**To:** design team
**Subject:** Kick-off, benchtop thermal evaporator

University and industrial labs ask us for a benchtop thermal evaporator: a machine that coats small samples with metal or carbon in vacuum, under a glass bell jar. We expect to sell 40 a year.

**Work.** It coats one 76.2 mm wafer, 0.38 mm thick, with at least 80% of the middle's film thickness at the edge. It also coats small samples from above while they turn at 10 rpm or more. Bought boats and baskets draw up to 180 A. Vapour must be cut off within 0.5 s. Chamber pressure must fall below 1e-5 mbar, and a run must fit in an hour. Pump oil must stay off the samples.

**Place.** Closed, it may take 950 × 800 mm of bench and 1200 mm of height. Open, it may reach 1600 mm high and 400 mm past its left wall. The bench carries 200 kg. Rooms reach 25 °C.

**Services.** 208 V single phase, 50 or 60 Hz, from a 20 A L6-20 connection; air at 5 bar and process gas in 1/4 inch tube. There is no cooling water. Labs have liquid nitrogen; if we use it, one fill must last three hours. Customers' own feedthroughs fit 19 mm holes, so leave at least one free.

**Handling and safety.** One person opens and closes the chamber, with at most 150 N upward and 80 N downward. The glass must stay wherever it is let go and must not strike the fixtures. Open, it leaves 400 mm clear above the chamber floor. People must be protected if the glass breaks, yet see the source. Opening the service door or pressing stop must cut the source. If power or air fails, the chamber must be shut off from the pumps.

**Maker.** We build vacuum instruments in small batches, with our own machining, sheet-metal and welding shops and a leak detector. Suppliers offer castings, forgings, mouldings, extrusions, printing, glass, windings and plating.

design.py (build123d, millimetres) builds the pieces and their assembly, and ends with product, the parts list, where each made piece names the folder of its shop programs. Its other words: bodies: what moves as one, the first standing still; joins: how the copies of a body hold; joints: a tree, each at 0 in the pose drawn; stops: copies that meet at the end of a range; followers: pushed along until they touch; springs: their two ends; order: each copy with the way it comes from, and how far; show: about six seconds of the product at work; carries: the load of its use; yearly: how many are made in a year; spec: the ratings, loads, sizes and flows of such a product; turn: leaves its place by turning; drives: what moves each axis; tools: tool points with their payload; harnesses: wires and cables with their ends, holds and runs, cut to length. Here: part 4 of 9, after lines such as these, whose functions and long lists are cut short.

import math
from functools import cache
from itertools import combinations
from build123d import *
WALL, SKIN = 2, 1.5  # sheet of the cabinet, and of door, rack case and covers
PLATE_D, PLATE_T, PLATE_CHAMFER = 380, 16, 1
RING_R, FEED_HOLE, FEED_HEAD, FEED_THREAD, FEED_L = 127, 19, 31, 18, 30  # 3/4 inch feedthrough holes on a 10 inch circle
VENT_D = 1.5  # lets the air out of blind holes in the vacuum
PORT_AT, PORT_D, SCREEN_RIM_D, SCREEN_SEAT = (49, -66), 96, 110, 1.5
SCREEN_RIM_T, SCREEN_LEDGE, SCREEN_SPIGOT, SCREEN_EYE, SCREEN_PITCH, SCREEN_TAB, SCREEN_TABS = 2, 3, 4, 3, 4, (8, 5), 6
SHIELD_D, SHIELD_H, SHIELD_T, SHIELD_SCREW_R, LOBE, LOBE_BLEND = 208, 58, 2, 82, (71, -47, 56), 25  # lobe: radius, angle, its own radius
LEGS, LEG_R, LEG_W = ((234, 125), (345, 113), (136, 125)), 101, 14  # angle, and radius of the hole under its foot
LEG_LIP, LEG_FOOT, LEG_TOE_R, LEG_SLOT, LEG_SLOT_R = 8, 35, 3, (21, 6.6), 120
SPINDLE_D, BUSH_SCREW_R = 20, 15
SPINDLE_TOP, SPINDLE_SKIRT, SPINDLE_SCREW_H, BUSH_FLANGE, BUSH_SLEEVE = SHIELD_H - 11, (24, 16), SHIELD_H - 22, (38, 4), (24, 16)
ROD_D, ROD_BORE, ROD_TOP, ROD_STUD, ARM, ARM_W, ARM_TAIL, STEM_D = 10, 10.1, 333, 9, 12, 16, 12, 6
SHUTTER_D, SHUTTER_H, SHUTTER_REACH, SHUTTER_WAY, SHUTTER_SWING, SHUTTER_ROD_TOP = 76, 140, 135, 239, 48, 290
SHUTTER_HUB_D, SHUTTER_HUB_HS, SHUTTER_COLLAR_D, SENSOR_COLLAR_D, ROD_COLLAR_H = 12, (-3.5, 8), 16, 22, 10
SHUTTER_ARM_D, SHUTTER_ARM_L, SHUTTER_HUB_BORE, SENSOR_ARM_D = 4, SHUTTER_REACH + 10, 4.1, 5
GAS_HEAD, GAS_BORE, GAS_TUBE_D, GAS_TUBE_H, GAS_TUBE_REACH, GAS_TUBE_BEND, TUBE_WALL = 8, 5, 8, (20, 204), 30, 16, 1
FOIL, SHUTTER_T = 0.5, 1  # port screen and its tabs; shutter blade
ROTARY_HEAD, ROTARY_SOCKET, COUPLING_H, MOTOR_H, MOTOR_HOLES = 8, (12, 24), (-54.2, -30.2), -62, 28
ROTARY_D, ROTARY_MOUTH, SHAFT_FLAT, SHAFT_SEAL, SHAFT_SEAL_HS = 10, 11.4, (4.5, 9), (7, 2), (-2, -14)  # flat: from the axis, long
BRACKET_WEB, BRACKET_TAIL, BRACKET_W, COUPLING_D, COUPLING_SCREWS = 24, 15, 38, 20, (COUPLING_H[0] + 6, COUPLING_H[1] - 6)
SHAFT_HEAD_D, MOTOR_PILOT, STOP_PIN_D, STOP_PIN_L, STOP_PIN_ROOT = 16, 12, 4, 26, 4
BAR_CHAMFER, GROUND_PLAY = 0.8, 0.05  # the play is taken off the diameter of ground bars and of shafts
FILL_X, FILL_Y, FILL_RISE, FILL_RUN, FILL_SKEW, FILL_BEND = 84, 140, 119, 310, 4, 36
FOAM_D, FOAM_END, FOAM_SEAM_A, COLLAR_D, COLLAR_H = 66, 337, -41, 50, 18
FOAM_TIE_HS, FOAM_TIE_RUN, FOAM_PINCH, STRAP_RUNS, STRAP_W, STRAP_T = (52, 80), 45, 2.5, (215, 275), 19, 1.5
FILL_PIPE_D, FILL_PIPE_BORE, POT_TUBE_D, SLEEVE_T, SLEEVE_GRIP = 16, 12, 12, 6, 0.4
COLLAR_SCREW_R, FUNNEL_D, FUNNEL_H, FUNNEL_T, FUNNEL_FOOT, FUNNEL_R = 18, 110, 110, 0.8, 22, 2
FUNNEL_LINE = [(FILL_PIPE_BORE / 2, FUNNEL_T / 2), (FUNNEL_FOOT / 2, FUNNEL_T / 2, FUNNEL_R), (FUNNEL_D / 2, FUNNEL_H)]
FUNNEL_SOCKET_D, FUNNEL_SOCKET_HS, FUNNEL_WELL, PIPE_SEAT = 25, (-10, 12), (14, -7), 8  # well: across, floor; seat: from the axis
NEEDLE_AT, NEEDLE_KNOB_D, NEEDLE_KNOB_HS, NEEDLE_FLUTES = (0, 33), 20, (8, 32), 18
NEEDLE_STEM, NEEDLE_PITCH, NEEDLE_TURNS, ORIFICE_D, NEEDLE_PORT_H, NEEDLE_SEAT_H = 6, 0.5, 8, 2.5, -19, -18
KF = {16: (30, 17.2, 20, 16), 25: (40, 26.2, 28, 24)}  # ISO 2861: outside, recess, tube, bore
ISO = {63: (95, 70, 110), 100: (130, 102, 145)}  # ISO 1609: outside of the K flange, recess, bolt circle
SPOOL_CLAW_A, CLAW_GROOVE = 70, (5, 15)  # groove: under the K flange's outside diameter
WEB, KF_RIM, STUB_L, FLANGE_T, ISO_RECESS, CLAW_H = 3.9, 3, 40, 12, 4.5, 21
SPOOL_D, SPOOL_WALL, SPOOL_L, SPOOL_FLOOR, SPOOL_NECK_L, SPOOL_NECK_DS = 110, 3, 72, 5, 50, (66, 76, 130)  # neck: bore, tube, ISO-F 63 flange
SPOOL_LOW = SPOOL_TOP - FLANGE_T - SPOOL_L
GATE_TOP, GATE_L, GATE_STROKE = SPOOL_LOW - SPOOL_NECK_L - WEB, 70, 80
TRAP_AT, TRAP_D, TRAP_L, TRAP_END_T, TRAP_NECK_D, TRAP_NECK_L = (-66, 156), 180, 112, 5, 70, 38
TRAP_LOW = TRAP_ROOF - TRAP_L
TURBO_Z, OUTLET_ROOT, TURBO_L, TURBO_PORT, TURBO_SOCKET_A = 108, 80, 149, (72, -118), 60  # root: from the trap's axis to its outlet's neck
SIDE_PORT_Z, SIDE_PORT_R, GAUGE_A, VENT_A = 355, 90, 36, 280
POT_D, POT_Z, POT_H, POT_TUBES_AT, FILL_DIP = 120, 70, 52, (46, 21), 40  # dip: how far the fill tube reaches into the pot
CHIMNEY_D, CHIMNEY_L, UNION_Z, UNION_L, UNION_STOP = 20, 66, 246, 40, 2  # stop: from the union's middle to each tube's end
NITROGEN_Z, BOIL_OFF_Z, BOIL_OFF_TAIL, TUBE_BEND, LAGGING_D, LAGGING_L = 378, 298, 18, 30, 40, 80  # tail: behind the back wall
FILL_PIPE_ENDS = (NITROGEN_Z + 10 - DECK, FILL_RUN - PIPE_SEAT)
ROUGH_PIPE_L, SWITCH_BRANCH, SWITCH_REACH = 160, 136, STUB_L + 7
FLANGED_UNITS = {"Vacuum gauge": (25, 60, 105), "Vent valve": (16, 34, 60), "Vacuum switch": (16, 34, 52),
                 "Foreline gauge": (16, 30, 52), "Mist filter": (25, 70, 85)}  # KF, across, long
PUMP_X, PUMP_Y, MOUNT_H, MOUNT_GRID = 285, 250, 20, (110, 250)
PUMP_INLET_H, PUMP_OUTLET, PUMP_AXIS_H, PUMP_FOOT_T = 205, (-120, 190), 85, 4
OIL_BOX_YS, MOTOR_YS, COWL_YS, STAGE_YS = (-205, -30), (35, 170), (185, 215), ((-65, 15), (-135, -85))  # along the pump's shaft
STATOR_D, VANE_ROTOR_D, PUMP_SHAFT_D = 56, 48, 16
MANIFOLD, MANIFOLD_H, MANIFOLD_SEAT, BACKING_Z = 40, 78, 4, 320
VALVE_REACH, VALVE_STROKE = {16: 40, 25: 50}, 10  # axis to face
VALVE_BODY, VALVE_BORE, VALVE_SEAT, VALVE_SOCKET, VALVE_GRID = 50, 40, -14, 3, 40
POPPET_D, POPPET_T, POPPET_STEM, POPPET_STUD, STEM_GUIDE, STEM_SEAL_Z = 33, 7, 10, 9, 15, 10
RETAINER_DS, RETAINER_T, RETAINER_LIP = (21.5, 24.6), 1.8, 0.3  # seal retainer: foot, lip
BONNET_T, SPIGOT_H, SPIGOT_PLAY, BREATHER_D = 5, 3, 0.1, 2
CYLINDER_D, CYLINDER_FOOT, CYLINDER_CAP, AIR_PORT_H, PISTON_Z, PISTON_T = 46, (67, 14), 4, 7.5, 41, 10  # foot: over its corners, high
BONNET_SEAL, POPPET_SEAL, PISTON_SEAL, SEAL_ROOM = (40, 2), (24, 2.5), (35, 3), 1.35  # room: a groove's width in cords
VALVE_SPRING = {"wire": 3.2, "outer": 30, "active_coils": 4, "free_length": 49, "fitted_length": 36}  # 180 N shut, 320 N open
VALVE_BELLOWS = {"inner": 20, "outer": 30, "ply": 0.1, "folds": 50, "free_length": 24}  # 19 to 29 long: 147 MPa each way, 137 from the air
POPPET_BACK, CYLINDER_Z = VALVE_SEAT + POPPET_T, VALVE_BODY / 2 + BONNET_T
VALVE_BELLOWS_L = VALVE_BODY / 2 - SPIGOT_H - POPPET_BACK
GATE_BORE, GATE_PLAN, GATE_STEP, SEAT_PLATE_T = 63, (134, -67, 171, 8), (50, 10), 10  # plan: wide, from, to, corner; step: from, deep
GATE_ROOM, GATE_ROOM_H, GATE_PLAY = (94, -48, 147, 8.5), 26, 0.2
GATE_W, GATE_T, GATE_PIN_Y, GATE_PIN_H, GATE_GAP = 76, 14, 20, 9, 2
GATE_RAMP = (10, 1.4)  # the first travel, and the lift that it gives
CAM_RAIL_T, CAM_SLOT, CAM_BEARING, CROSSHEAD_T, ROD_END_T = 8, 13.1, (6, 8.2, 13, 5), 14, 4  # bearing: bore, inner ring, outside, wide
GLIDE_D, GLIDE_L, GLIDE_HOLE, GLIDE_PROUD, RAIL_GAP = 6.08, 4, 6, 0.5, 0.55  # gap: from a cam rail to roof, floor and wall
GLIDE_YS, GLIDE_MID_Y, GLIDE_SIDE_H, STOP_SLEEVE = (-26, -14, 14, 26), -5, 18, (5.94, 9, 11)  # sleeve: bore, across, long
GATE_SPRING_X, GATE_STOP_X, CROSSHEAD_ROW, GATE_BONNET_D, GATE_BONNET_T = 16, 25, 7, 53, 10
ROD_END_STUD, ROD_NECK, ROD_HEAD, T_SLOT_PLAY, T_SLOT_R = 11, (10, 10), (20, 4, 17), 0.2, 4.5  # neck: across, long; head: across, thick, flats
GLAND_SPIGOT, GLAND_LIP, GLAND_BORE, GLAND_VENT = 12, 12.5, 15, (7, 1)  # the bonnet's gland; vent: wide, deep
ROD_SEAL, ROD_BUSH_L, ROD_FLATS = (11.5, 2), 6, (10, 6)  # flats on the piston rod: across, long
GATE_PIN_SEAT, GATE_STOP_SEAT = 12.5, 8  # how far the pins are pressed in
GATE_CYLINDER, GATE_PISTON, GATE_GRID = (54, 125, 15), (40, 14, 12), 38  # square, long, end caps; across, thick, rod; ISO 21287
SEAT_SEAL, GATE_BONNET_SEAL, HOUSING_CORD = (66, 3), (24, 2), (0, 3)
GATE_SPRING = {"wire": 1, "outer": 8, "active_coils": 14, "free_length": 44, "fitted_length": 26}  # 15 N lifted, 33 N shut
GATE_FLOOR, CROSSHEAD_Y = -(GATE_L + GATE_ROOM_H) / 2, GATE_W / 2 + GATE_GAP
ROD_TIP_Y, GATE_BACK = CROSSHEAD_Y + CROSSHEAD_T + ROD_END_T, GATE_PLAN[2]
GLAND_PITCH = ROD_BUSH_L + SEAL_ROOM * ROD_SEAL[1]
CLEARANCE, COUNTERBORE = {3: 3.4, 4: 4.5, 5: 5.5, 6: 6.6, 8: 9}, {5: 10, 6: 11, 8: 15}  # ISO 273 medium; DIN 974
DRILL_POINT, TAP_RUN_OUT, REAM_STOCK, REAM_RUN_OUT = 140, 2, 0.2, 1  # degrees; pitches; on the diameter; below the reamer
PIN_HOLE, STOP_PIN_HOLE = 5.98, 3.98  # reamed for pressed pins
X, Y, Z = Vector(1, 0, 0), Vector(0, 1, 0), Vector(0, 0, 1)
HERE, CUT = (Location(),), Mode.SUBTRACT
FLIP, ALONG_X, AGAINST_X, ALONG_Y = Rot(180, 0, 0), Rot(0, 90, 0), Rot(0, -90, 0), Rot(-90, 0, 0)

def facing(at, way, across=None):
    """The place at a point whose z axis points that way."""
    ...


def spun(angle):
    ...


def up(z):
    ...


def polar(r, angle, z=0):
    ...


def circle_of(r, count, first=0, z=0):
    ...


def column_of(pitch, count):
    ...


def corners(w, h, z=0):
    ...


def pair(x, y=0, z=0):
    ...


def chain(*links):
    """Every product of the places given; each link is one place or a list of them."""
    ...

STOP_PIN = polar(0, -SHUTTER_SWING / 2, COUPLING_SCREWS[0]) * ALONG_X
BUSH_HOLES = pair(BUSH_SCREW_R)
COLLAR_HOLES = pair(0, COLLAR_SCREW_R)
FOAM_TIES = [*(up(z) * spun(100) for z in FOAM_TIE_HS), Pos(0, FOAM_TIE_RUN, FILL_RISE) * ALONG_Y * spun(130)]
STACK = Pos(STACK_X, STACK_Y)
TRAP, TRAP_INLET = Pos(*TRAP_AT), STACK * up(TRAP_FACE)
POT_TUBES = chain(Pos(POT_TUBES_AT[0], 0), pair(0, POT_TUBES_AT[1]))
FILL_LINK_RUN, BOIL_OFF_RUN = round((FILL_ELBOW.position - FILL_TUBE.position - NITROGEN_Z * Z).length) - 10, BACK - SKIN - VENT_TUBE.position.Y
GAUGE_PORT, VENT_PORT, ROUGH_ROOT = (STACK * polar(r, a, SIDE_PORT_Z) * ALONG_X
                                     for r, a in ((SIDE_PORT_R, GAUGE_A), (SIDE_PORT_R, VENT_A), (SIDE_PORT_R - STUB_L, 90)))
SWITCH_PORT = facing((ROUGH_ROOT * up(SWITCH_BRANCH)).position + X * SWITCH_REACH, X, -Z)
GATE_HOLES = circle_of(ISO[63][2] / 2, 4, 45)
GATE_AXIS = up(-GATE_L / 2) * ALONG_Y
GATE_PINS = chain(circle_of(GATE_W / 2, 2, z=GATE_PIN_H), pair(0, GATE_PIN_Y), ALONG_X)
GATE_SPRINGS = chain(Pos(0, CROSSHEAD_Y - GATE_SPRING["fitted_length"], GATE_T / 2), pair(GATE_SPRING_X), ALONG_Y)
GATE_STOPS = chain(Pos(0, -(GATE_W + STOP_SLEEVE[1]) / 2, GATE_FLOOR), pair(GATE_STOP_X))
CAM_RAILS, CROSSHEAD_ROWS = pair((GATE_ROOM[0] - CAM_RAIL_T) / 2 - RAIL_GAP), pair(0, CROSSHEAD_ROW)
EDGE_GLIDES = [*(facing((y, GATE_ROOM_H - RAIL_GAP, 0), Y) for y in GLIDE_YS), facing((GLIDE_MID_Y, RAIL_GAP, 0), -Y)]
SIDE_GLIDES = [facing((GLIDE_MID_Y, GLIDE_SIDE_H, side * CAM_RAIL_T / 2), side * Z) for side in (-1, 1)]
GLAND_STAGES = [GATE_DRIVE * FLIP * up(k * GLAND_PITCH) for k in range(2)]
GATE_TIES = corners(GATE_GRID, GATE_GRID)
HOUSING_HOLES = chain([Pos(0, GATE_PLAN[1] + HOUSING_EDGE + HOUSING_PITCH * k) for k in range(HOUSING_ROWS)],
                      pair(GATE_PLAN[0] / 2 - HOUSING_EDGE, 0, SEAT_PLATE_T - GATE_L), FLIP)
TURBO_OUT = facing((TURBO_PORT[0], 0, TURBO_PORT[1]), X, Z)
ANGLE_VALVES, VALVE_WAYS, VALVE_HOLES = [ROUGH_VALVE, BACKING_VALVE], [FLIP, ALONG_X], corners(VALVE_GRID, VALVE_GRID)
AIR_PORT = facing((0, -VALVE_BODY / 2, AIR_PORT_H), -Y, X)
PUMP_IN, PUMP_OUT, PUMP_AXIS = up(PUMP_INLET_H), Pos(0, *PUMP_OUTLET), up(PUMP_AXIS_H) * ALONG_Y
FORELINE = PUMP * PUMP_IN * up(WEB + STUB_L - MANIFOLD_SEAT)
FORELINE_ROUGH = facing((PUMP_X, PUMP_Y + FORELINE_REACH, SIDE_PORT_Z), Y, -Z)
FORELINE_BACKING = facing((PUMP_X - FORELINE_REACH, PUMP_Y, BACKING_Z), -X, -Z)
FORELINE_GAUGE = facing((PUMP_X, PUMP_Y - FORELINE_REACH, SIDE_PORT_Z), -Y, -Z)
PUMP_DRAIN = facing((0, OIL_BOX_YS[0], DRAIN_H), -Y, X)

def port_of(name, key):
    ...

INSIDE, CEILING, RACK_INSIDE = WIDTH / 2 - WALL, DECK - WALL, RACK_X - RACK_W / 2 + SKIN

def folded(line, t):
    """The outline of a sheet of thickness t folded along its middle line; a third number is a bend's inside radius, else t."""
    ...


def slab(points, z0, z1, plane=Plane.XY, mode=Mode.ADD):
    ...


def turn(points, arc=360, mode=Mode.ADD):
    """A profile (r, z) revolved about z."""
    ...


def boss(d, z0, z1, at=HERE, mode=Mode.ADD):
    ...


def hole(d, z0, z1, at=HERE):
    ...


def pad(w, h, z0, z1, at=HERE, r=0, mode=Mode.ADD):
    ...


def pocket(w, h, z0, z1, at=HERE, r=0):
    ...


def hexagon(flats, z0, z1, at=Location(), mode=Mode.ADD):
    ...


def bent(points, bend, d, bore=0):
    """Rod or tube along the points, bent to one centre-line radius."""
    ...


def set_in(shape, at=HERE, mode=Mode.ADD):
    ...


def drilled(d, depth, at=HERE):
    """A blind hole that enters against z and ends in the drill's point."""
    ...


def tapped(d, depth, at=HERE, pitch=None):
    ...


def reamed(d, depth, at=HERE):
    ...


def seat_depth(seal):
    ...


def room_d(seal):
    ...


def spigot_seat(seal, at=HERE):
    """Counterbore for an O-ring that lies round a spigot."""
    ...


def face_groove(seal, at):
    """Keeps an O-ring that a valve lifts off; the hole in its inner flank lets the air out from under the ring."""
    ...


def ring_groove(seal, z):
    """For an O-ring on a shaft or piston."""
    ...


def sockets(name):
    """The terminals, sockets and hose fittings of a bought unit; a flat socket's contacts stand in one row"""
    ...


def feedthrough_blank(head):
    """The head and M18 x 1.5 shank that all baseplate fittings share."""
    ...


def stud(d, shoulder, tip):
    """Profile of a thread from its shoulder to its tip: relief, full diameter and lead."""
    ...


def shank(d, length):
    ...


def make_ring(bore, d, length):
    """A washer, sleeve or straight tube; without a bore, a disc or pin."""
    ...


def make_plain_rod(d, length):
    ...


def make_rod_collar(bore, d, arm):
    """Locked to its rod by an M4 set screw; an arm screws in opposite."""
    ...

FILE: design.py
def make_shield_leg():
    top = SHIELD_H - SHIELD_T - SKIN / 2
    with BuildPart() as leg:
        slab(folded([(SHIELD_SCREW_R - LEG_LIP, top), (LEG_R, top), (LEG_R, SKIN / 2), (LEG_R + LEG_FOOT, SKIN / 2)], SKIN), -LEG_W / 2, LEG_W / 2, Plane.XZ)
        fillet(leg.edges().filter_by(Axis.Z).group_by(Axis.X)[-1], LEG_TOE_R)
        hole(CLEARANCE[4], top - SKIN, top + SKIN, Pos(SHIELD_SCREW_R, 0))
        pocket(*LEG_SLOT, 0, SKIN, Pos(LEG_SLOT_R, 0), 3.2)
    return leg.part


def make_screen_rim():
    """Its spigot drops into the pump port."""
    r, bore, outer = PORT_D / 2, PORT_D / 2 - SCREEN_LEDGE, SCREEN_RIM_D / 2
    with BuildPart() as rim:
        turn([(bore, -SCREEN_SPIGOT), (r - 0.2, -SCREEN_SPIGOT), (r - 0.2, 0), (outer, 0), (outer, SCREEN_RIM_T), (r + 1, SCREEN_RIM_T),
              (r + 1, SCREEN_SEAT), (bore, SCREEN_SEAT)])
    return rim.part


def make_port_screen():
    r, count = PORT_D / 2, PORT_D // SCREEN_PITCH - 1
    grid = GridLocations(SCREEN_PITCH, SCREEN_PITCH, count, count)
    eyes = [Wire.make_rect(SCREEN_EYE, SCREEN_EYE).moved(at) for at in grid if at.position.length < r - SCREEN_LEDGE - FOIL]
    with BuildPart() as screen:
        extrude(Face(Wire.make_circle(r + 0.8), eyes), FOIL, dir=Z, clean=False)
    return screen.part


def make_screen_tab():
    with BuildPart() as tab:
        pad(*SCREEN_TAB, 0, FOIL, r=1.5)
    return tab.part


def make_rotary_body():
    """Sealed bearing of the shutter and of the stage"""
    with BuildPart() as body:
        feedthrough_blank(ROTARY_HEAD)
        turn([(0, ROTARY_HEAD), (ROTARY_MOUTH / 2, ROTARY_HEAD), (ROTARY_D / 2, ROTARY_HEAD - 1.2), (ROTARY_D / 2, -FEED_L), (0, -FEED_L)], mode=CUT)
    return body.part


def make_rotary_shaft():
    """Two greased O-rings, a socket for a 6 mm stem above and a flat for the coupling below"""
    floor, top = ROTARY_SOCKET
    r, head, end = (ROTARY_D - GROUND_PLAY) / 2, (SHAFT_HEAD_D - GROUND_PLAY) / 2, sum(COUPLING_H) / 2 + 0.5
    with BuildPart() as shaft:
        turn([(0, top), (head, top), (head, ROTARY_HEAD), (r, ROTARY_HEAD), (r, end + 0.6), (r - 0.6, end), (0, end)])
        for z in SHAFT_SEAL_HS:
            ring_groove(SHAFT_SEAL, z)
        reamed(STEM_D, top - floor, up(top))
        hole(4, -head, 0, up((floor + top) / 2) * ALONG_X)
        pocket(2, ROTARY_D, end, end + SHAFT_FLAT[1], Pos(-SHAFT_FLAT[0] - 1, 0))
    return shaft.part


def make_coupling():
    """Keeps the shaft from lifting out; the shutter's also carries the stop pin"""
    low, top = COUPLING_H
    with BuildPart() as coupling:
        boss(COUPLING_D, low, top)
        hole(STEM_D, low, top)
        hole(ROTARY_D, (low + top) / 2, top)
        hole(4, -COUPLING_D / 2, 0, [up(z) * ALONG_X for z in COUPLING_SCREWS])
        hole(STOP_PIN_HOLE, 0, COUPLING_D / 2, STOP_PIN)
    return coupling.part


def make_drive_bracket():
    """Hangs from the feedthrough's nut; the ends of the window in its web stop the shutter"""
    top, low, half = -PLATE_T - WALL / 2, MOTOR_H + WALL / 2, math.radians(SHUTTER_SWING / 2)
    window = (2 * BRACKET_WEB + WALL) * math.tan(half) + STOP_PIN_D / math.cos(half)
    with BuildPart() as bracket:
        slab(folded([(-BRACKET_TAIL, top), (BRACKET_WEB, top), (BRACKET_WEB, low), (-BRACKET_TAIL, low)], WALL), -BRACKET_W / 2, BRACKET_W / 2, Plane.XZ)
        hole(FEED_THREAD + 0.2, top - WALL, top + WALL)
        hole(MOTOR_PILOT + 0.2, low - WALL, low + WALL)
        hole(CLEARANCE[3], low - WALL, low + WALL, pair(0, MOTOR_HOLES / 2))
        pocket(STOP_PIN_D + 2, window, -WALL, WALL, Pos(BRACKET_WEB, 0, COUPLING_SCREWS[0]) * ALONG_X, 1)
    return bracket.part


def drive_nose():
    boss(MOTOR_PILOT, 0, 3)
    hole(6.05, -15, 3)
    hole(3, -8, 0, pair(0, MOTOR_HOLES / 2))


def make_stage_motor():
    """37 mm gearmotor"""
    with BuildPart() as motor:
        turn([(0, 0), (18.5, 0), (18.5, -27), (16.5, -27), (16.5, -58, 2), (0, -58)])
        sockets("Stage motor")
        drive_nose()
    return motor.part


def make_shutter_actuator():
    """Pneumatic vane actuator"""
    with BuildPart() as actuator:
        boss(42, -38, 0)
        sockets("Shutter actuator")
        drive_nose()
    return actuator.part


def make_drive_shaft():
    with BuildPart() as shaft:
        boss(5.98, -15, 19)
        pocket(2, 6, 7, 19, Pos(-3.5, 0))
    return shaft.part


def make_stage_spindle():
    """Caps the rotary shaft and runs in the bush under the shield. The platen's stem goes through it to the floor of the shaft's socket."""
    (floor, seat), (skirt, long), r = ROTARY_SOCKET, SPINDLE_SKIRT, SPINDLE_D / 2 - GROUND_PLAY
    with BuildPart() as spindle:
        turn([(0, floor), (skirt / 2, floor), (skirt / 2, floor + long), (r, floor + long), (r, SPINDLE_TOP - 0.5), (r - 0.5, SPINDLE_TOP), (0, SPINDLE_TOP)])
        hole(SHAFT_HEAD_D, floor, seat)
        hole(STEM_D, seat, SPINDLE_TOP)
        hole(4, -SPINDLE_D / 2, 0, up(SPINDLE_SCREW_H) * ALONG_X)
        hole(4, 0, skirt / 2, up((floor + seat) / 2) * ALONG_X)
    return spindle.part


def make_spindle_bush():
    with BuildPart() as bush:
        for d, length in (BUSH_FLANGE, BUSH_SLEEVE):
            boss(d, -length, 0)
        hole(SPINDLE_D, -BUSH_SLEEVE[1], 0)
        hole(CLEARANCE[3], -BUSH_FLANGE[1], 0, BUSH_HOLES)
    return bush.part


def make_shutter_rod():
    return make_plain_rod(STEM_D, SHUTTER_ROD_TOP - ROTARY_SOCKET[0])


def make_shutter_collar():
    return make_rod_collar(STEM_D, SHUTTER_COLLAR_D, SHUTTER_ARM_D)


def make_shutter_arm():
    return make_ring(0, SHUTTER_ARM_D, SHUTTER_ARM_L)


def make_shutter_blade():
    return make_ring(0, SHUTTER_D, SHUTTER_T)


def make_shutter_hub():
    r, (low, top) = SHUTTER_HUB_D / 2, SHUTTER_HUB_HS
    with BuildPart() as hub:
        turn([(0, low), (r, low), (r, top - 0.5), (r - 0.5, top), (0, top)])
        hole(SHUTTER_HUB_BORE, -r - 1, r + 1, ALONG_X)
        tapped(4, top, up(top))
    return hub.part


# ---------------------------------------------------------------- nitrogen fill line

def fill_path(start, end):
    return [(0, 0, start), (0, 0, FILL_RISE), (0, end, FILL_RISE)]


def make_fill_pipe():
    return bent(fill_path(*FILL_PIPE_ENDS), FILL_BEND, FILL_PIPE_D, FILL_PIPE_BORE)


def make_fill_collar():
    with BuildPart() as collar:
        turn([(FILL_PIPE_D / 2 + 0.05, 0), (COLLAR_D / 2, 0), (COLLAR_D / 2, COLLAR_H - 1), (COLLAR_D / 2 - 1, COLLAR_H), (FILL_PIPE_D / 2 + 0.05, COLLAR_H)])
        tapped(4, 10, chain(COLLAR_HOLES, FLIP))
        hole(5, 0, COLLAR_D, up(COLLAR_H / 2) * ALONG_X)
    return collar.part


def make_funnel_socket():
    """Elbow between the funnel and the pipe"""
    with BuildPart() as socket:
        boss(FUNNEL_SOCKET_D, *FUNNEL_SOCKET_HS)
        hole(*FUNNEL_WELL, FUNNEL_SOCKET_HS[1])
        hole(FILL_PIPE_BORE, -FUNNEL_SOCKET_D, 0, ALONG_Y)
        hole(FILL_PIPE_D, -FUNNEL_SOCKET_D, -PIPE_SEAT, ALONG_Y)
    return socket.part


def make_funnel():
    with BuildPart() as funnel:
        turn(folded(FUNNEL_LINE, FUNNEL_T))
    return funnel.part


def make_fill_insulation():
    """Slit foam sleeve, glued along its seam and drawn in by its ties."""
    r, end = FOAM_D / 2, Pos(0, FILL_RUN, FILL_RISE)
    sleeve, pipe = bent(fill_path(COLLAR_H, FOAM_TIE_RUN), FILL_BEND, FOAM_D), bent(fill_path(0, FILL_RUN), FILL_BEND, FILL_PIPE_D)
    with BuildPart() as waist:
        turn([(r - FOAM_PINCH, -2), (r + 1, -7), (r + 1, 7), (r - FOAM_PINCH, 2)])
    with BuildPart() as throat:
        turn([(0, -10), (12.5, -10), (12.5, 12), (24, r + 6), (0, r + 6)])
    with BuildPart() as foam:
        add(sleeve)
        boss(FOAM_D, FOAM_TIE_RUN, FOAM_END, up(FILL_RISE) * ALONG_Y)
        add(pipe, mode=CUT)
        set_in(throat.part, end, CUT)
        set_in(waist.part, FOAM_TIES, CUT)
        slab([(0, r - 2), (2, r + 1), (-2, r + 1)], -FOAM_END, -FOAM_TIE_RUN, Plane(up(FILL_RISE) * Rot(0, FOAM_SEAM_A, 0) * Plane.XZ.location), CUT)
    return foam.part


def make_foam_tie():
    r = FOAM_D / 2 - FOAM_PINCH
    with BuildPart() as tie:
        turn([(r, -1.8), (r + 1.2, -1.8), (r + 1.2, 1.8), (r, 1.8)])
        pad(5, 6, -1.8, 1.8, Pos(r + 3, 0))
        pad(14, 1.2, -1.8, 1.8, Pos(r + 10, 0))
    return tie.part


def make_foam_strap():
    """Hook-and-loop band with its loose end."""
    r = FOAM_D / 2 - 0.3
    with BuildPart() as strap:
        boss(2 * (r + STRAP_T), -STRAP_W / 2, STRAP_W / 2)
        pad(STRAP_T, 24, -STRAP_W / 2, STRAP_W / 2, Pos(r, 0) * spun(-60) * Pos(0, 11))
        hole(2 * r, -STRAP_W / 2, STRAP_W / 2)
    return strap.part


def make_fill_elbow():
    """Reducing compression elbow under the deck"""
    with BuildPart() as elbow:
        pad(22, 22, -9, 9)
        for d, flats, leg in ((FILL_PIPE_D, 25, Location()), (POT_TUBE_D, 21, AGAINST_X)):
            boss(d + 4, 9, 15, leg)
            hexagon(flats, 15, 27, leg)
            hole(d, 10, 27, leg)
        hole(10, -6, 10)
        hole(9, 0, 10, AGAINST_X)
    return elbow.part


def make_needle_valve():
    """Its body hangs under the deck; the inlet is drilled to under the seat, the outlet to over it"""
    with BuildPart() as valve:
        pad(20, 20, -28, -WALL, r=2)
        boss(12, -WALL, 6)
        sockets("Needle valve")
        hole(NEEDLE_STEM, NEEDLE_SEAT_H, 6)
        hole(ORIFICE_D, NEEDLE_SEAT_H - 7, NEEDLE_SEAT_H)
        for way, z in (("in", NEEDLE_SEAT_H - 5), ("out", NEEDLE_SEAT_H + 3.5)):
            start = (port_of("Needle valve", way) * up(-11)).position
            hole(ORIFICE_D - 0.1, 0, (z * Z - start).length, facing(start, z * Z - start))
    return valve.part


def make_panel_nut():
    with BuildPart() as nut:
        hexagon(18, 0, 2.5)
        hole(12, 0, 2.5)
    return nut.part


def make_needle_knob():
    """With its stem, screwed down on the seat."""
    r, (low, top), stem, seat = NEEDLE_KNOB_D / 2, NEEDLE_KNOB_HS, NEEDLE_STEM / 2, NEEDLE_SEAT_H
    with BuildPart() as knob:
        turn([(0, seat - 2), (ORIFICE_D / 2 - 0.5, seat - 2), (ORIFICE_D / 2 + 0.25, seat + 1), (ORIFICE_D / 2 + 0.25, seat + 6), (stem, seat + 7),
              (stem, low), (r, low), (r, top, 1.5), (0, top)])
        hole(1.6, low, top, circle_of(r + 0.3, NEEDLE_FLUTES))
    return knob.part


# ---------------------------------------------------------------- trap, valves and pumps

def flank(across):
    """How far a KF flange's 15 degree back rises over that much diameter."""
    return across / 2 * math.tan(math.radians(15))


@cache
def make_kf_stub(size, length=STUB_L):
    d, recess, tube, bore = KF[size]
    with BuildPart() as stub:
        turn([(recess / 2, 0), (d / 2, 0), (d / 2, -KF_RIM), (tube / 2, -KF_RIM - flank(d - tube)), (tube / 2, -length),
              (bore / 2, -length), (bore / 2, -2.5), (recess / 2, -2.5)])
    return stub.part


def make_centring_ring(bore, lip, d):
    """With its O-ring as squeezed."""
    half = WEB / 2
    with BuildPart() as ring:
        turn([(bore / 2, -half - 2), (lip / 2, -half - 2), (lip / 2, -half), (d / 2, -half, 1.5), (d / 2, half, 1.5),
              (lip / 2, half), (lip / 2, half + 2), (bore / 2, half + 2)])
    return ring.part


def make_kf_clamp(size, wing_nut):
    """One jaw of a hinged clamp ring, on the side of +y; the hinge is toward -x."""
    d, _, tube, _ = KF[size]
    bore, root, r, rim = tube / 2 + 1.5, d / 2 + 2.2, d / 2 + 6, KF_RIM + WEB / 2
    mouth, bottom = rim + flank(d - 2 * bore), rim + flank(d - 2 * root)
    with BuildPart() as jaw:
        turn([(bore, -8.5), (r, -8.5, 2), (r, 8.5, 2), (bore, 8.5), (bore, mouth), (root, bottom), (root, -bottom), (bore, -mouth)], 180)
        pad(14, 9, -6, 6, Pos(r + 4, 4.5), 2)
        slab([(2 - r, 0), (2 - r, 5), (-5 - r, 5, 4), (-5 - r, 0)], -6, 6)
        if wing_nut:
            boss(8, 9, 18, Pos(r + 5, 0) * ALONG_Y)
            pad(2.5, 22, 15, 25, Pos(r + 5, 0) * ALONG_Y)
    return jaw.part


def iso_k_flange(size, bore):
    d, recess, _ = ISO[size]
    r, back, (outer, inner) = d / 2, -FLANGE_T, ((d - less) / 2 for less in CLAW_GROOVE)
    turn([(recess / 2, 0), (r, 0), (r, back), (outer, back), (outer, back + 2), (inner, back + 2), (inner, back),
          (bore / 2, back), (bore / 2, -ISO_RECESS), (recess / 2, -ISO_RECESS)])


def make_spool_flange():
    """ISO-K 100."""
    with BuildPart() as flange:
        iso_k_flange(100, PORT_D + 2)
    return flange.part


def make_spool_body():
    """Above the gate, with the ports for gauge, roughing line and vent."""
    with BuildPart() as body:
        boss(SPOOL_D, 0, SPOOL_L)
        hole(SPOOL_D - 2 * SPOOL_WALL, 0, SPOOL_L)
        for size, a in ((25, GAUGE_A), (25, 90), (16, VENT_A)):
            hole(KF[size][2], 0, SPOOL_D, polar(0, a, SIDE_PORT_Z - SPOOL_LOW) * ALONG_X)
    return body.part


def make_spool_neck():
    """The spool's floor, ending in an ISO-F 63 flange."""
    recess, r, bore, tube, rim = (d / 2 for d in (ISO[63][1], SPOOL_D, *SPOOL_NECK_DS))
    floor = SPOOL_NECK_L - SPOOL_FLOOR
    with BuildPart() as neck:
        turn([(recess, 0), (rim, 0), (rim, FLANGE_T), (tube, FLANGE_T), (tube, floor), (r, floor), (r, SPOOL_NECK_L), (bore, SPOOL_NECK_L),
              (bore, ISO_RECESS), (recess, ISO_RECESS)])
        hole(CLEARANCE[8], 0, FLANGE_T, GATE_HOLES)
    return neck.part


def make_trap_flange():
    """ISO-K 63; its neck is welded in from the inside."""
    d, (outer, inner) = ISO[63][0], ((ISO[63][0] - less) / 2 for less in CLAW_GROOVE)
    with BuildPart() as flange:
        boss(d, -FLANGE_T, 0)
        hole(TRAP_NECK_D, -FLANGE_T, 0)
        turn([(inner, -FLANGE_T), (outer, -FLANGE_T), (outer, 2 - FLANGE_T), (inner, 2 - FLANGE_T)], mode=CUT)
    return flange.part


def make_outlet_flange():
    """ISO-F 63, tapped for the turbo pump's claws."""
    with BuildPart() as flange:
        boss(SPOOL_NECK_DS[2], -FLANGE_T, 0)
        hole(TRAP_NECK_D, -FLANGE_T, 0)
        hole(8, -FLANGE_T, 0, GATE_HOLES)
    return flange.part


def make_trap_neck():
    return make_ring(TRAP_NECK_D - 2 * WALL, TRAP_NECK_D, TRAP_NECK_L)


def make_trap_body():
    """Between gate and turbo pump, so the trap stays cold and under vacuum while the jar is open."""
    with BuildPart() as body:
        boss(TRAP_D, 0, TRAP_L)
        hole(TRAP_D - 2 * WALL, 0, TRAP_L)
        hole(TRAP_NECK_D, 0, TRAP_D, up(TURBO_Z - TRAP_LOW) * ALONG_X)
    return body.part


def make_trap_floor():
    return make_ring(0, TRAP_D, TRAP_END_T)


def make_trap_lid():
    """Pot, tubes and chimneys are welded to it and leak tested in the open, before it closes the body."""
    with BuildPart() as lid:
        boss(TRAP_D, 0, TRAP_END_T)
        hole(TRAP_NECK_D, 0, TRAP_END_T, TRAP.inverse() * STACK)
        hole(CHIMNEY_D, 0, TRAP_END_T, POT_TUBES)
    return lid.part


def make_trap_pot():
    """Holds 0.5 litre of liquid nitrogen, more than the funnel, for about four hours at 5 W. It hangs from two upright tubes, free to shrink."""
    return make_ring(POT_D - 2 * WALL, POT_D, POT_H - 2 * WALL)


def make_pot_floor():
    return make_ring(0, POT_D, WALL)


def make_pot_lid():
    with BuildPart() as lid:
        boss(POT_D, 0, WALL)
        hole(POT_TUBE_D, 0, WALL, POT_TUBES)
    return lid.part


def make_pot_tube(dip):
    """From its union down into the pot: the fill tube ends near the floor, the boil-off tube in the lid."""
    return make_ring(POT_TUBE_D - 2 * TUBE_WALL, POT_TUBE_D, UNION_Z - UNION_STOP - POT_Z - POT_H + dip)


def make_chimney():
    """Thermal break: each cold tube is welded only to the cap at its top, and draws under 3 W from the trap's lid even while it is filled."""
    return make_ring(CHIMNEY_D - 2 * TUBE_WALL, CHIMNEY_D, CHIMNEY_L)


def make_chimney_cap():
    return make_ring(POT_TUBE_D, CHIMNEY_D, WALL)


def make_tube_union():
    half = UNION_L / 2
    with BuildPart() as union:
        boss(POT_TUBE_D + 4, -half, half)
        hexagon(19, -3, 3)
        for leg in (Location(), FLIP):
            hexagon(21, half - 12, half, leg)
            hole(POT_TUBE_D, UNION_STOP, half, leg)
        hole(POT_TUBE_D - 2 * TUBE_WALL, -half, half)
    return union.part


def nitrogen_tube(z, run):
    """Up from a union, round one bend, and level along y."""
    return bent([(0, 0, UNION_Z + UNION_STOP), (0, 0, z), (0, run, z)], TUBE_BEND, POT_TUBE_D, POT_TUBE_D - 2 * TUBE_WALL)


def make_fill_link():
    return nitrogen_tube(NITROGEN_Z, FILL_LINK_RUN)


def make_boil_off_pipe():
    """Runs out through the rear panel in one length, and slides there as it shrinks; the room's vent line goes on its end."""
    return nitrogen_tube(BOIL_OFF_Z, BOIL_OFF_RUN + BOIL_OFF_TAIL)


def make_tube_sleeve(z, run):
    return bent([(0, 0, UNION_Z + UNION_L / 2), (0, 0, z), (0, run, z)], TUBE_BEND, POT_TUBE_D + 2 * SLEEVE_T, POT_TUBE_D - SLEEVE_GRIP)


def make_union_lagging():
    """Foam tape round a union and the cold end of its chimney."""
    top = UNION_Z + UNION_L / 2
    with BuildPart() as foam:
        boss(LAGGING_D, top - LAGGING_L, top + 2)
        hole(CHIMNEY_D - SLEEVE_GRIP, top - LAGGING_L, top)
        hole(POT_TUBE_D + 2 * SLEEVE_T, top - UNION_L, top + 2)
    return foam.part


def make_elbow_lagging():
    """Foam tape round the fill elbow, up to the deck."""
    top = CEILING - NITROGEN_Z
    with BuildPart() as foam:
        boss(LAGGING_D + 4, -16, top)
        boss(LAGGING_D - 4, 0, top, AGAINST_X)
        hole(31, -9, 27)
        hole(24, 0, 27, AGAINST_X)
        hole(FILL_PIPE_D - SLEEVE_GRIP, 0, top)
        hole(POT_TUBE_D - SLEEVE_GRIP, 0, top, AGAINST_X)
    return foam.part


def make_roughing_pipe():
    _, _, tube, bore = KF[25]
    with BuildPart() as pipe:
        boss(tube, 0, ROUGH_PIPE_L)
        hole(bore, 0, ROUGH_PIPE_L)
        hole(KF[16][2], -SWITCH_REACH, 0, ROUGH_ROOT.inverse() * SWITCH_PORT)
    return pipe.part


def make_claw():
    """Single claw for ISO-K 63 to 100; x points to the flange."""
    back = WEB + FLANGE_T
    with BuildPart() as claw:
        slab([(-9, 0), (7.2, 0), (7.2, back + 0.3), (11, back + 0.3), (11, back - 2), (14.5, back - 2), (14.5, CLAW_H, 2), (-9, CLAW_H, 1)], -8, 8, Plane.XZ)
        hole(8.5, 0, CLAW_H)
    return claw.part


def gate_layer(plan, z0, z1, grow=0, mode=Mode.ADD):
    wide, start, stop, r = plan
    pad(wide + 2 * grow, stop - start + 2 * grow, z0, z1, Pos(0, (start + stop) / 2), r + grow, mode)


def gate_port(face):
    """ISO-F 63 with tapped holes."""
    hole(GATE_BORE, -GATE_L / 2, 0, face)
    hole(ISO[63][1], -ISO_RECESS, 0, face)
    tapped(8, 13, chain(face, GATE_HOLES))


def make_gate_housing():
    low, (step, deep) = SEAT_PLATE_T - GATE_L, GATE_STEP
    with BuildPart() as housing:
        gate_layer(GATE_PLAN, low, 0)
        pocket(GATE_PLAN[0], GATE_BACK - step, -deep, 0, Pos(0, (GATE_BACK + step) / 2))
        gate_layer(GATE_ROOM, low, GATE_FLOOR + GATE_ROOM_H, mode=CUT)
        gate_layer(GATE_ROOM, low, low + seat_depth(HOUSING_CORD), room_d(HOUSING_CORD) / 2 - GATE_PLAY, CUT)
        gate_port(HERE)
        tapped(5, 14, HOUSING_HOLES)
        hole(GATE_BONNET_SEAL[0], GATE_ROOM[2], GATE_BACK, GATE_AXIS)
        spigot_seat(GATE_BONNET_SEAL, GATE_AXIS * up(GATE_BACK))
        tapped(5, 17, chain(GATE_AXIS * up(GATE_BACK), GATE_TIES))
    return housing.part


def make_seat_plate():
    """Its raised floor enters the housing; air in the jar presses the gate onto the seat."""
    joint_face = SEAT_PLATE_T - GATE_L
    with BuildPart() as plate:
        gate_layer(GATE_PLAN, -GATE_L, joint_face)
        gate_layer(GATE_ROOM, joint_face, GATE_FLOOR, -GATE_PLAY)
        gate_port(up(-GATE_L) * FLIP)
        face_groove(SEAT_SEAL, up(GATE_FLOOR))
        reamed(PIN_HOLE, GATE_STOP_SEAT + 1, GATE_STOPS)
        hole(CLEARANCE[5], 0, SEAT_PLATE_T, HOUSING_HOLES)
        hole(COUNTERBORE[5], SEAT_PLATE_T / 2, SEAT_PLATE_T, HOUSING_HOLES)
    return plate.part


def make_housing_seal():
    wide, start, stop, r = GATE_ROOM
    grow = HOUSING_CORD[1] / 2 - GATE_PLAY
    path = RectangleRounded(wide + 2 * grow, stop - start + 2 * grow, r + grow).wire().moved(Pos(0, (start + stop) / 2))
    with BuildPart() as seal:
        with BuildSketch(Plane(origin=path @ 0, z_dir=path % 0)):
            Circle(HOUSING_CORD[1] / 2)
        sweep(path=path)
    return seal.part


def make_gate():
    with BuildPart() as gate:
        pad(GATE_W, GATE_W, 0, GATE_T, r=6)
        drilled(PIN_HOLE, GATE_PIN_SEAT + REAM_RUN_OUT, GATE_PINS)
        hole(GATE_SPRING["outer"] + 1, 0, GATE_SPRING["fitted_length"], GATE_SPRINGS)
    return gate.part


def cam_slots():
    """Both ends of each slot: the gate meets its seat before the pins reach the lower ones."""
    ramp = Vector(-GATE_RAMP[0], GATE_RAMP[1])
    return [(pin - ramp / 10, pin + ramp) for pin in (Vector(y, GATE_PIN_H) for y in (-GATE_PIN_Y, GATE_PIN_Y))]

def make_cam_rail():
    """Once the gate is at its PEEK stops, the slots press it down by its four ball bearings. The rail touches the housing only with PEEK glides,
    so no metal slides on metal. At their friction of 0.3, 550 N of thrust give 1150 N on the seat, where the seal takes 700, and the stored
    air gives 640; at 1 in 7 the slots stay locked if the air fails."""
    nose, low, high = -1 - GATE_W / 2, RAIL_GAP, GATE_ROOM_H - RAIL_GAP
    with BuildPart() as rail:
        slab([(nose, low, 3), (CROSSHEAD_Y, low), (CROSSHEAD_Y, high), (nose, high, 3)], -CAM_RAIL_T / 2, CAM_RAIL_T / 2)
        with BuildSketch():
            for start, stop in cam_slots():
                SlotCenterPoint((start + stop) / 2, stop, CAM_SLOT)
        extrude(amount=CAM_RAIL_T, both=True, mode=CUT)
        tapped(4, 8, chain(Pos(CROSSHEAD_Y, GATE_ROOM_H / 2), CROSSHEAD_ROWS, ALONG_X))
        hole(GLIDE_HOLE, GLIDE_PROUD - GLIDE_L, 0, EDGE_GLIDES)
        hole(GLIDE_HOLE, -CAM_RAIL_T, 0, SIDE_GLIDES[0])
    return rail.part


def make_rail_glide():
    """Its bore vents the hole that it is pressed into."""
    return make_ring(VENT_D, GLIDE_D, GLIDE_L)


def make_cam_bearing(outer):
    """One ring; the balls are left out"""
    bore, shoulder, d, wide = CAM_BEARING
    return make_ring(shoulder + 0.1, d, wide) if outer else make_ring(bore, shoulder, wide)


def make_stop_sleeve():
    return make_ring(*STOP_SLEEVE)


def make_crosshead():
    """Its T-slot drops over the rod end's head before the seat plate shuts the housing."""
    high, (neck, long), (head, _, flats), play = GATE_ROOM_H - 1, ROD_NECK, ROD_HEAD, T_SLOT_PLAY
    with BuildPart() as crosshead:
        pad(GATE_ROOM[0] - 1, high, 0, CROSSHEAD_T)
        hole(CLEARANCE[4], 0, CROSSHEAD_T, chain(CAM_RAILS, CROSSHEAD_ROWS))
        pocket(neck + play, high + neck + play, 0, CROSSHEAD_T, Pos(0, -high / 2), T_SLOT_R)
        pocket(flats + play, high + head + play, 0, CROSSHEAD_T - long + play, Pos(0, -high / 2), T_SLOT_R)
    return crosshead.part


def make_rod_end():
    """Its stud is tightened into the piston rod on the bench, with locking compound, by the flats of its head."""
    (neck, long), (head, thick, flats) = ROD_NECK, ROD_HEAD
    with BuildPart() as rod_end:
        turn([(0, -long - thick), (head / 2, -long - thick), (head / 2, -long), (neck / 2, -long), (neck / 2, 0), (head / 2, 0), (head / 2, ROD_END_T),
              *stud(8, ROD_END_T, ROD_END_T + ROD_END_STUD)])
        pocket(head, head, -long - thick, -long, pair((flats + head) / 2))
    return rod_end.part


def make_gate_bonnet():
    """Shaft seal: the ground rod runs through two O-rings, squeezed 22%, and two bushes; the one between the rings holds vacuum grease.
    The cylinder shuts them in, and air that leaks from it escapes by the slot."""
    lip, bore, spigot, r = (d / 2 for d in (GLAND_LIP, GLAND_BORE, GATE_BONNET_SEAL[0] - SPIGOT_PLAY, GATE_BONNET_D))
    top, floor, (wide, deep) = GATE_BONNET_T, GATE_BONNET_T - len(GLAND_STAGES) * GLAND_PITCH, GLAND_VENT
    with BuildPart() as bonnet:
        turn([(lip, -GLAND_SPIGOT), (spigot, -GLAND_SPIGOT), (spigot, 0), (r, 0), (r, top), (bore + 0.7, top), (bore, top - 1.2), (bore, floor), (lip, floor)])
        pocket(2 * GATE_BONNET_D, wide, top - deep, top)
        hole(CLEARANCE[5], 0, top, GATE_TIES)
    return bonnet.part


def make_rod_bush():
    return make_ring(GATE_PISTON[2], GLAND_BORE - GROUND_PLAY, ROD_BUSH_L)


def make_gate_cylinder():
    side, length, cap = GATE_CYLINDER
    with BuildPart() as cylinder:
        pad(side, side, 0, length, r=6)
        hole(GATE_PISTON[0], cap, length - cap)
        hole(GATE_PISTON[2], 0, cap)
        hole(5.2, 0, length, GATE_TIES)
        sockets("Gate cylinder")
        hole(2.5, -20, 0, [port_of("Gate cylinder", way) for way in ("open", "shut")])
    return cylinder.part


def make_gate_piston():
    d, t, rod = GATE_PISTON
    tip, back = ROD_TIP_Y - GATE_BACK - GATE_BONNET_T, GATE_CYLINDER[1] - GATE_CYLINDER[2] - GATE_STROKE
    with BuildPart() as piston:
        boss(rod - 0.1, tip, back)
        boss(d - 0.1, back - t, back)
        hole(8, tip, tip + 14)
        pocket(rod, rod, tip, tip + ROD_FLATS[1], pair(0, (ROD_FLATS[0] + rod) / 2))
    return piston.part


def make_valve_body(size):
    """The seat's port is -z, the side port +x."""
    half = VALVE_BODY / 2
    with BuildPart() as body:
        pad(VALVE_BODY, VALVE_BODY, -half, half)
        hole(VALVE_BORE, VALVE_SEAT, half)
        spigot_seat(BONNET_SEAL, up(half))
        hole(KF[size][3] - 2, 0, half, VALVE_WAYS)
        hole(KF[size][2], half - VALVE_SOCKET, half, VALVE_WAYS)
        tapped(4, 8, chain(up(half), VALVE_HOLES))
    return body.part


def make_valve_stub(size):
    return make_kf_stub(size, VALVE_REACH[size] - VALVE_BODY / 2 + VALVE_SOCKET)


def make_poppet():
    r, stem, floor = POPPET_D / 2, (POPPET_STEM - GROUND_PLAY) / 2, VALVE_SEAT + seat_depth(POPPET_SEAL)
    with BuildPart() as poppet:
        turn([(0, VALVE_SEAT), (r, VALVE_SEAT), (r, POPPET_BACK), (stem, POPPET_BACK), (stem, PISTON_Z), *stud(8, PISTON_Z, PISTON_Z + POPPET_STUD)])
        ring_groove(SHAFT_SEAL, STEM_SEAL_Z)
        hole(POPPET_SEAL[0] + 2 * POPPET_SEAL[1], VALVE_SEAT, floor)
        tapped(4, 8, up(floor) * FLIP)
    return poppet.part


def make_seal_retainer():
    """With the poppet's recess it makes an undercut groove, 80% full. Its mouth of 2.2 keeps the cord of 2.5 in when the valve opens
    against the atmosphere."""
    foot, lip, bore = RETAINER_DS[0] / 2, RETAINER_DS[1] / 2, CLEARANCE[4] / 2
    with BuildPart() as retainer:
        turn([(bore, 0), (foot, 0), (foot, RETAINER_T - 2 * RETAINER_LIP), (lip, RETAINER_T - RETAINER_LIP), (lip, RETAINER_T), (bore, RETAINER_T)])
    return retainer.part


def make_valve_bellows():
    """The room that the folds take up"""
    return make_ring(VALVE_BELLOWS["inner"], VALVE_BELLOWS["outer"], VALVE_BELLOWS_L)


def make_valve_bonnet():
    """Centres the cylinder on the body; the bellows breathes through the two small holes."""
    bore, spigot, r, top = STEM_GUIDE / 2, (VALVE_BORE - SPIGOT_PLAY) / 2, VALVE_BODY / 2 - 0.5, BONNET_T + SPIGOT_H
    breather = (STEM_GUIDE + VALVE_BELLOWS["inner"]) / 4
    with BuildPart() as bonnet:
        turn([(bore, -SPIGOT_H), (spigot, -SPIGOT_H), (spigot, 0), (r, 0), (r, BONNET_T), (spigot, BONNET_T), (spigot, top), (bore, top)])
        drilled(BREATHER_D, r - breather + 0.5, Pos(r, 0, BONNET_T / 2) * ALONG_X)
        drilled(VENT_D, SPIGOT_H + BONNET_T / 2, Pos(breather, 0, -SPIGOT_H) * FLIP)
    return bonnet.part


def make_stem_guide():
    """Pressed into the bonnet, over the stem's seal, once the bellows is welded."""
    bore, r, top = POPPET_STEM / 2, STEM_GUIDE / 2, CYLINDER_Z + SPIGOT_H
    low, seat = POPPET_BACK + VALVE_STROKE + 1, VALVE_BODY / 2 - SPIGOT_H
    with BuildPart() as guide:
        turn([(bore, low + 1.2), (ROTARY_MOUTH / 2, low), (r - 0.3, low), (r - 0.3, seat), (r + 0.02, seat + 1),
              (r + 0.02, top), (r + 1.5, top), (r + 1.5, top + 2), (bore, top + 2)])
    return guide.part


def make_valve_piston():
    """Its pilot guides the spring, and ends the stroke at the cylinder's cap."""
    r, pilot = (VALVE_BORE - SPIGOT_PLAY) / 2, VALVE_SPRING["outer"] / 2 - VALVE_SPRING["wire"] - 0.3
    top = PISTON_T + VALVE_SPRING["fitted_length"] - VALVE_STROKE
    with BuildPart() as piston:
        turn([(0, 0), (r, 0), (r, PISTON_T), (pilot, PISTON_T), (pilot, top - 1), (pilot - 1, top), (0, top)])
        ring_groove(PISTON_SEAL, PISTON_T / 2)
        tapped(8, 11, FLIP)
    return piston.part


def make_cylinder_blank():
    (across, foot), bore, r = CYLINDER_FOOT, VALVE_BORE / 2, CYLINDER_D / 2
    roof = PISTON_Z + PISTON_T + VALVE_SPRING["fitted_length"] - CYLINDER_Z
    top, mouth = roof + CYLINDER_CAP, seat_depth(BONNET_SEAL)
    with BuildPart() as blank:
        turn([(bore + 0.3, 0), (across / 2, 0), (across / 2, foot), (r, foot), (r, top - 1), (r - 1, top), (0, top),
              (0, roof), (bore, roof), (bore, mouth + 1), (bore + 0.3, mouth)])
        spigot_seat(BONNET_SEAL, FLIP)
        hole(BREATHER_D, roof, top)
    return blank.part


def make_valve_cylinder():
    """Air under the piston opens the valve; the spring's room is vented through the cap."""
    blank = make_cylinder_blank()
    with BuildPart() as cylinder:
        add(blank)
        pad(VALVE_BODY, VALVE_BODY, 0, blank.bounding_box().max.Z, mode=Mode.INTERSECT)
        hole(CLEARANCE[4], 0, CYLINDER_FOOT[1], VALVE_HOLES)
        hole(5, -VALVE_BODY / 2, 0, AIR_PORT)
    return cylinder.part


def make_air_fitting():
    with BuildPart() as fitting:
        turn([(0, 0), *shank(5, 4)])
        hexagon(8, 0, 3)
        sockets("Air fitting")
        hole(2.5, -4, 6)
    return fitting.part


def make_turbo_pump():
    """ISO-K 63 inlet, KF16 foreline."""
    stub = make_kf_stub(16, 30)
    with BuildPart() as pump:
        iso_k_flange(63, 66)
        turn([(33, -FLANGE_T), (38, -FLANGE_T), (38, -24), (45, -31), (45, -TURBO_L, 3), (0, -TURBO_L), (0, -130), (6, -130), (6, -96), (33, -96)])
        for z in (-66, -74, -82, -90):
            turn([(40, z), (46, z), (46, z - 4), (40, z - 4)], mode=CUT)
        set_in(stub, TURBO_OUT)
        hole(KF[16][3], -50, -10, TURBO_OUT)
        hole(10, TURBO_PORT[1], -96, Pos(26, 0))
        sockets("Turbo pump")
    return pump.part


def make_turbo_rotor():
    """The first blade row is cut; the later rows and the drag drum are plain"""
    with BuildPart() as rotor:
        turn([(0, -14), (16, -14), (16, -64), (31, -64), (31, -92), (5.95, -92), (5.95, -130), (0, -130)])
        pad(0.8, 9, 14, 32, chain(circle_of(0, 16, z=-19), ALONG_X, spun(40)))
        boss(62, 0, 2, [up(z) for z in (-31, -39, -47, -55)])
    return rotor.part


def make_vane_pump():
    """Two stages in series in a ribbed oil box toward -y, the finned motor and its fan cowl toward +y; KF25 inlet and outlet."""
    (nose, joint), (flange, shield), (fan, tail) = OIL_BOX_YS, MOTOR_YS, COWL_YS
    stub, stators = make_kf_stub(25), chain(PUMP_AXIS, pair((STATOR_D - VANE_ROTOR_D) / 2 - 0.1))
    slots = [make_ring(d, d + 10, 2) for d in range(28, 108, 16)]
    with BuildPart() as pump:
        pad(134, MOUNT_GRID[1] + 30, 0, PUMP_FOOT_T, r=8)
        pad(70, 240, PUMP_FOOT_T, 36)
        hole(CLEARANCE[6], 0, PUMP_FOOT_T, corners(*MOUNT_GRID))
        pad(128, 150, joint, flange, PUMP_AXIS * Pos(0, -8), 12)
        boss(20, 168, 180, Pos(42, 0))  # gas ballast
        pad(112, 136, nose, joint, PUMP_AXIS, 16)
        pad(122, 4, nose + 10, joint - 10, chain(PUMP_AXIS, column_of(14, 7)))
        boss(30, nose - 4, nose, PUMP_AXIS)  # sight glass
        hole(22, nose - 4, nose - 1, PUMP_AXIS)
        hole(10, -12, 0, PUMP_DRAIN)
        boss(22, 150, 163, Pos(0, nose + 25))  # filler
        boss(102, flange, shield, PUMP_AXIS)
        pad(120, 3, flange, shield, [PUMP_AXIS * spun(18 * k) for k in range(10)])
        pad(80, 90, 118, 180, Pos(0, 110), 5)  # terminal box
        boss(128, shield, tail, PUMP_AXIS)
        hole(116, fan, tail - 2, PUMP_AXIS)
        for slot in slots:
            set_in(slot, PUMP_AXIS * up(tail - 2), CUT)
        pad(120, 5, tail - 2, tail, chain(PUMP_AXIS, [spun(45), spun(135)]))
        set_in(stub, [PUMP_IN, PUMP_OUT])
        for stage, stator in zip(STAGE_YS, stators):
            hole(STATOR_D, *stage, stator)
        hole(KF[25][3], STAGE_YS[1][1] - 25, STAGE_YS[0][0] + 25, PUMP_AXIS * Pos(0, STATOR_D / 2 + 4))  # from the first stage to the second
        hole(PUMP_SHAFT_D, STAGE_YS[1][1], fan, PUMP_AXIS)
        hole(KF[25][3], -115, -10, [PUMP_IN, PUMP_OUT])
        sockets("Vane pump")
    return pump.part


def make_vane_rotor():
    """Both rotors with the slots of their vanes, the motor's shaft and its fan; the sliding vanes are left out"""
    fan, tail = COWL_YS
    with BuildPart() as rotor:
        for k, (start, stop) in enumerate(STAGE_YS):
            boss(VANE_ROTOR_D, start + 0.1, stop - 0.1, PUMP_AXIS)
            pocket(26, 5, start, stop, chain(PUMP_AXIS, circle_of(VANE_ROTOR_D / 2, 2, 90 * k)))
        boss(PUMP_SHAFT_D - 0.1, STAGE_YS[1][1] - 1, tail - 7, PUMP_AXIS)
        boss(104, fan + 3, fan + 6, PUMP_AXIS)
        pad(103, 2, fan + 6, tail - 7, [PUMP_AXIS * spun(45 * k) for k in range(4)])
    return rotor.part


def make_pump_mount():
    with BuildPart() as mount:
        boss(25, 0, MOUNT_H)
        boss(6, -10, MOUNT_H + 12)
    return mount.part


def make_flanged_unit(name):
    """A gauge, switch, vent valve or filter: a can on a KF flange."""
    size, d, length = FLANGED_UNITS[name]
    stub = make_kf_stub(size, 20)
    with BuildPart() as unit:
        turn([(0, -20), (d / 2, -20, 2), (d / 2, -length, 3), (0, -length)])
        add(stub)
        hole(KF[size][3], 10 - length, -10)
        sockets(name)
        if name == "Vent valve":
            hole(3, -length, 0)
    return unit.part


def make_foreline_block():
    """Joins the roughing and backing lines over the vane pump's inlet."""
    sides = [(size, FORELINE.inverse() * port * up(-STUB_L)) for size, port in ((25, FORELINE_ROUGH), (16, FORELINE_BACKING), (16, FORELINE_GAUGE))]
    with BuildPart() as block:
        pad(MANIFOLD, MANIFOLD, 0, MANIFOLD_H)
        hole(KF[25][3], 0, MANIFOLD_H - 8)
        hole(KF[25][2], 0, MANIFOLD_SEAT)
        for size, seat in sides:
            hole(KF[size][2], 0, MANIFOLD_SEAT, seat)
            hole(KF[size][3] - 2, MANIFOLD_SEAT - MANIFOLD / 2, 0, seat)
    return block.part
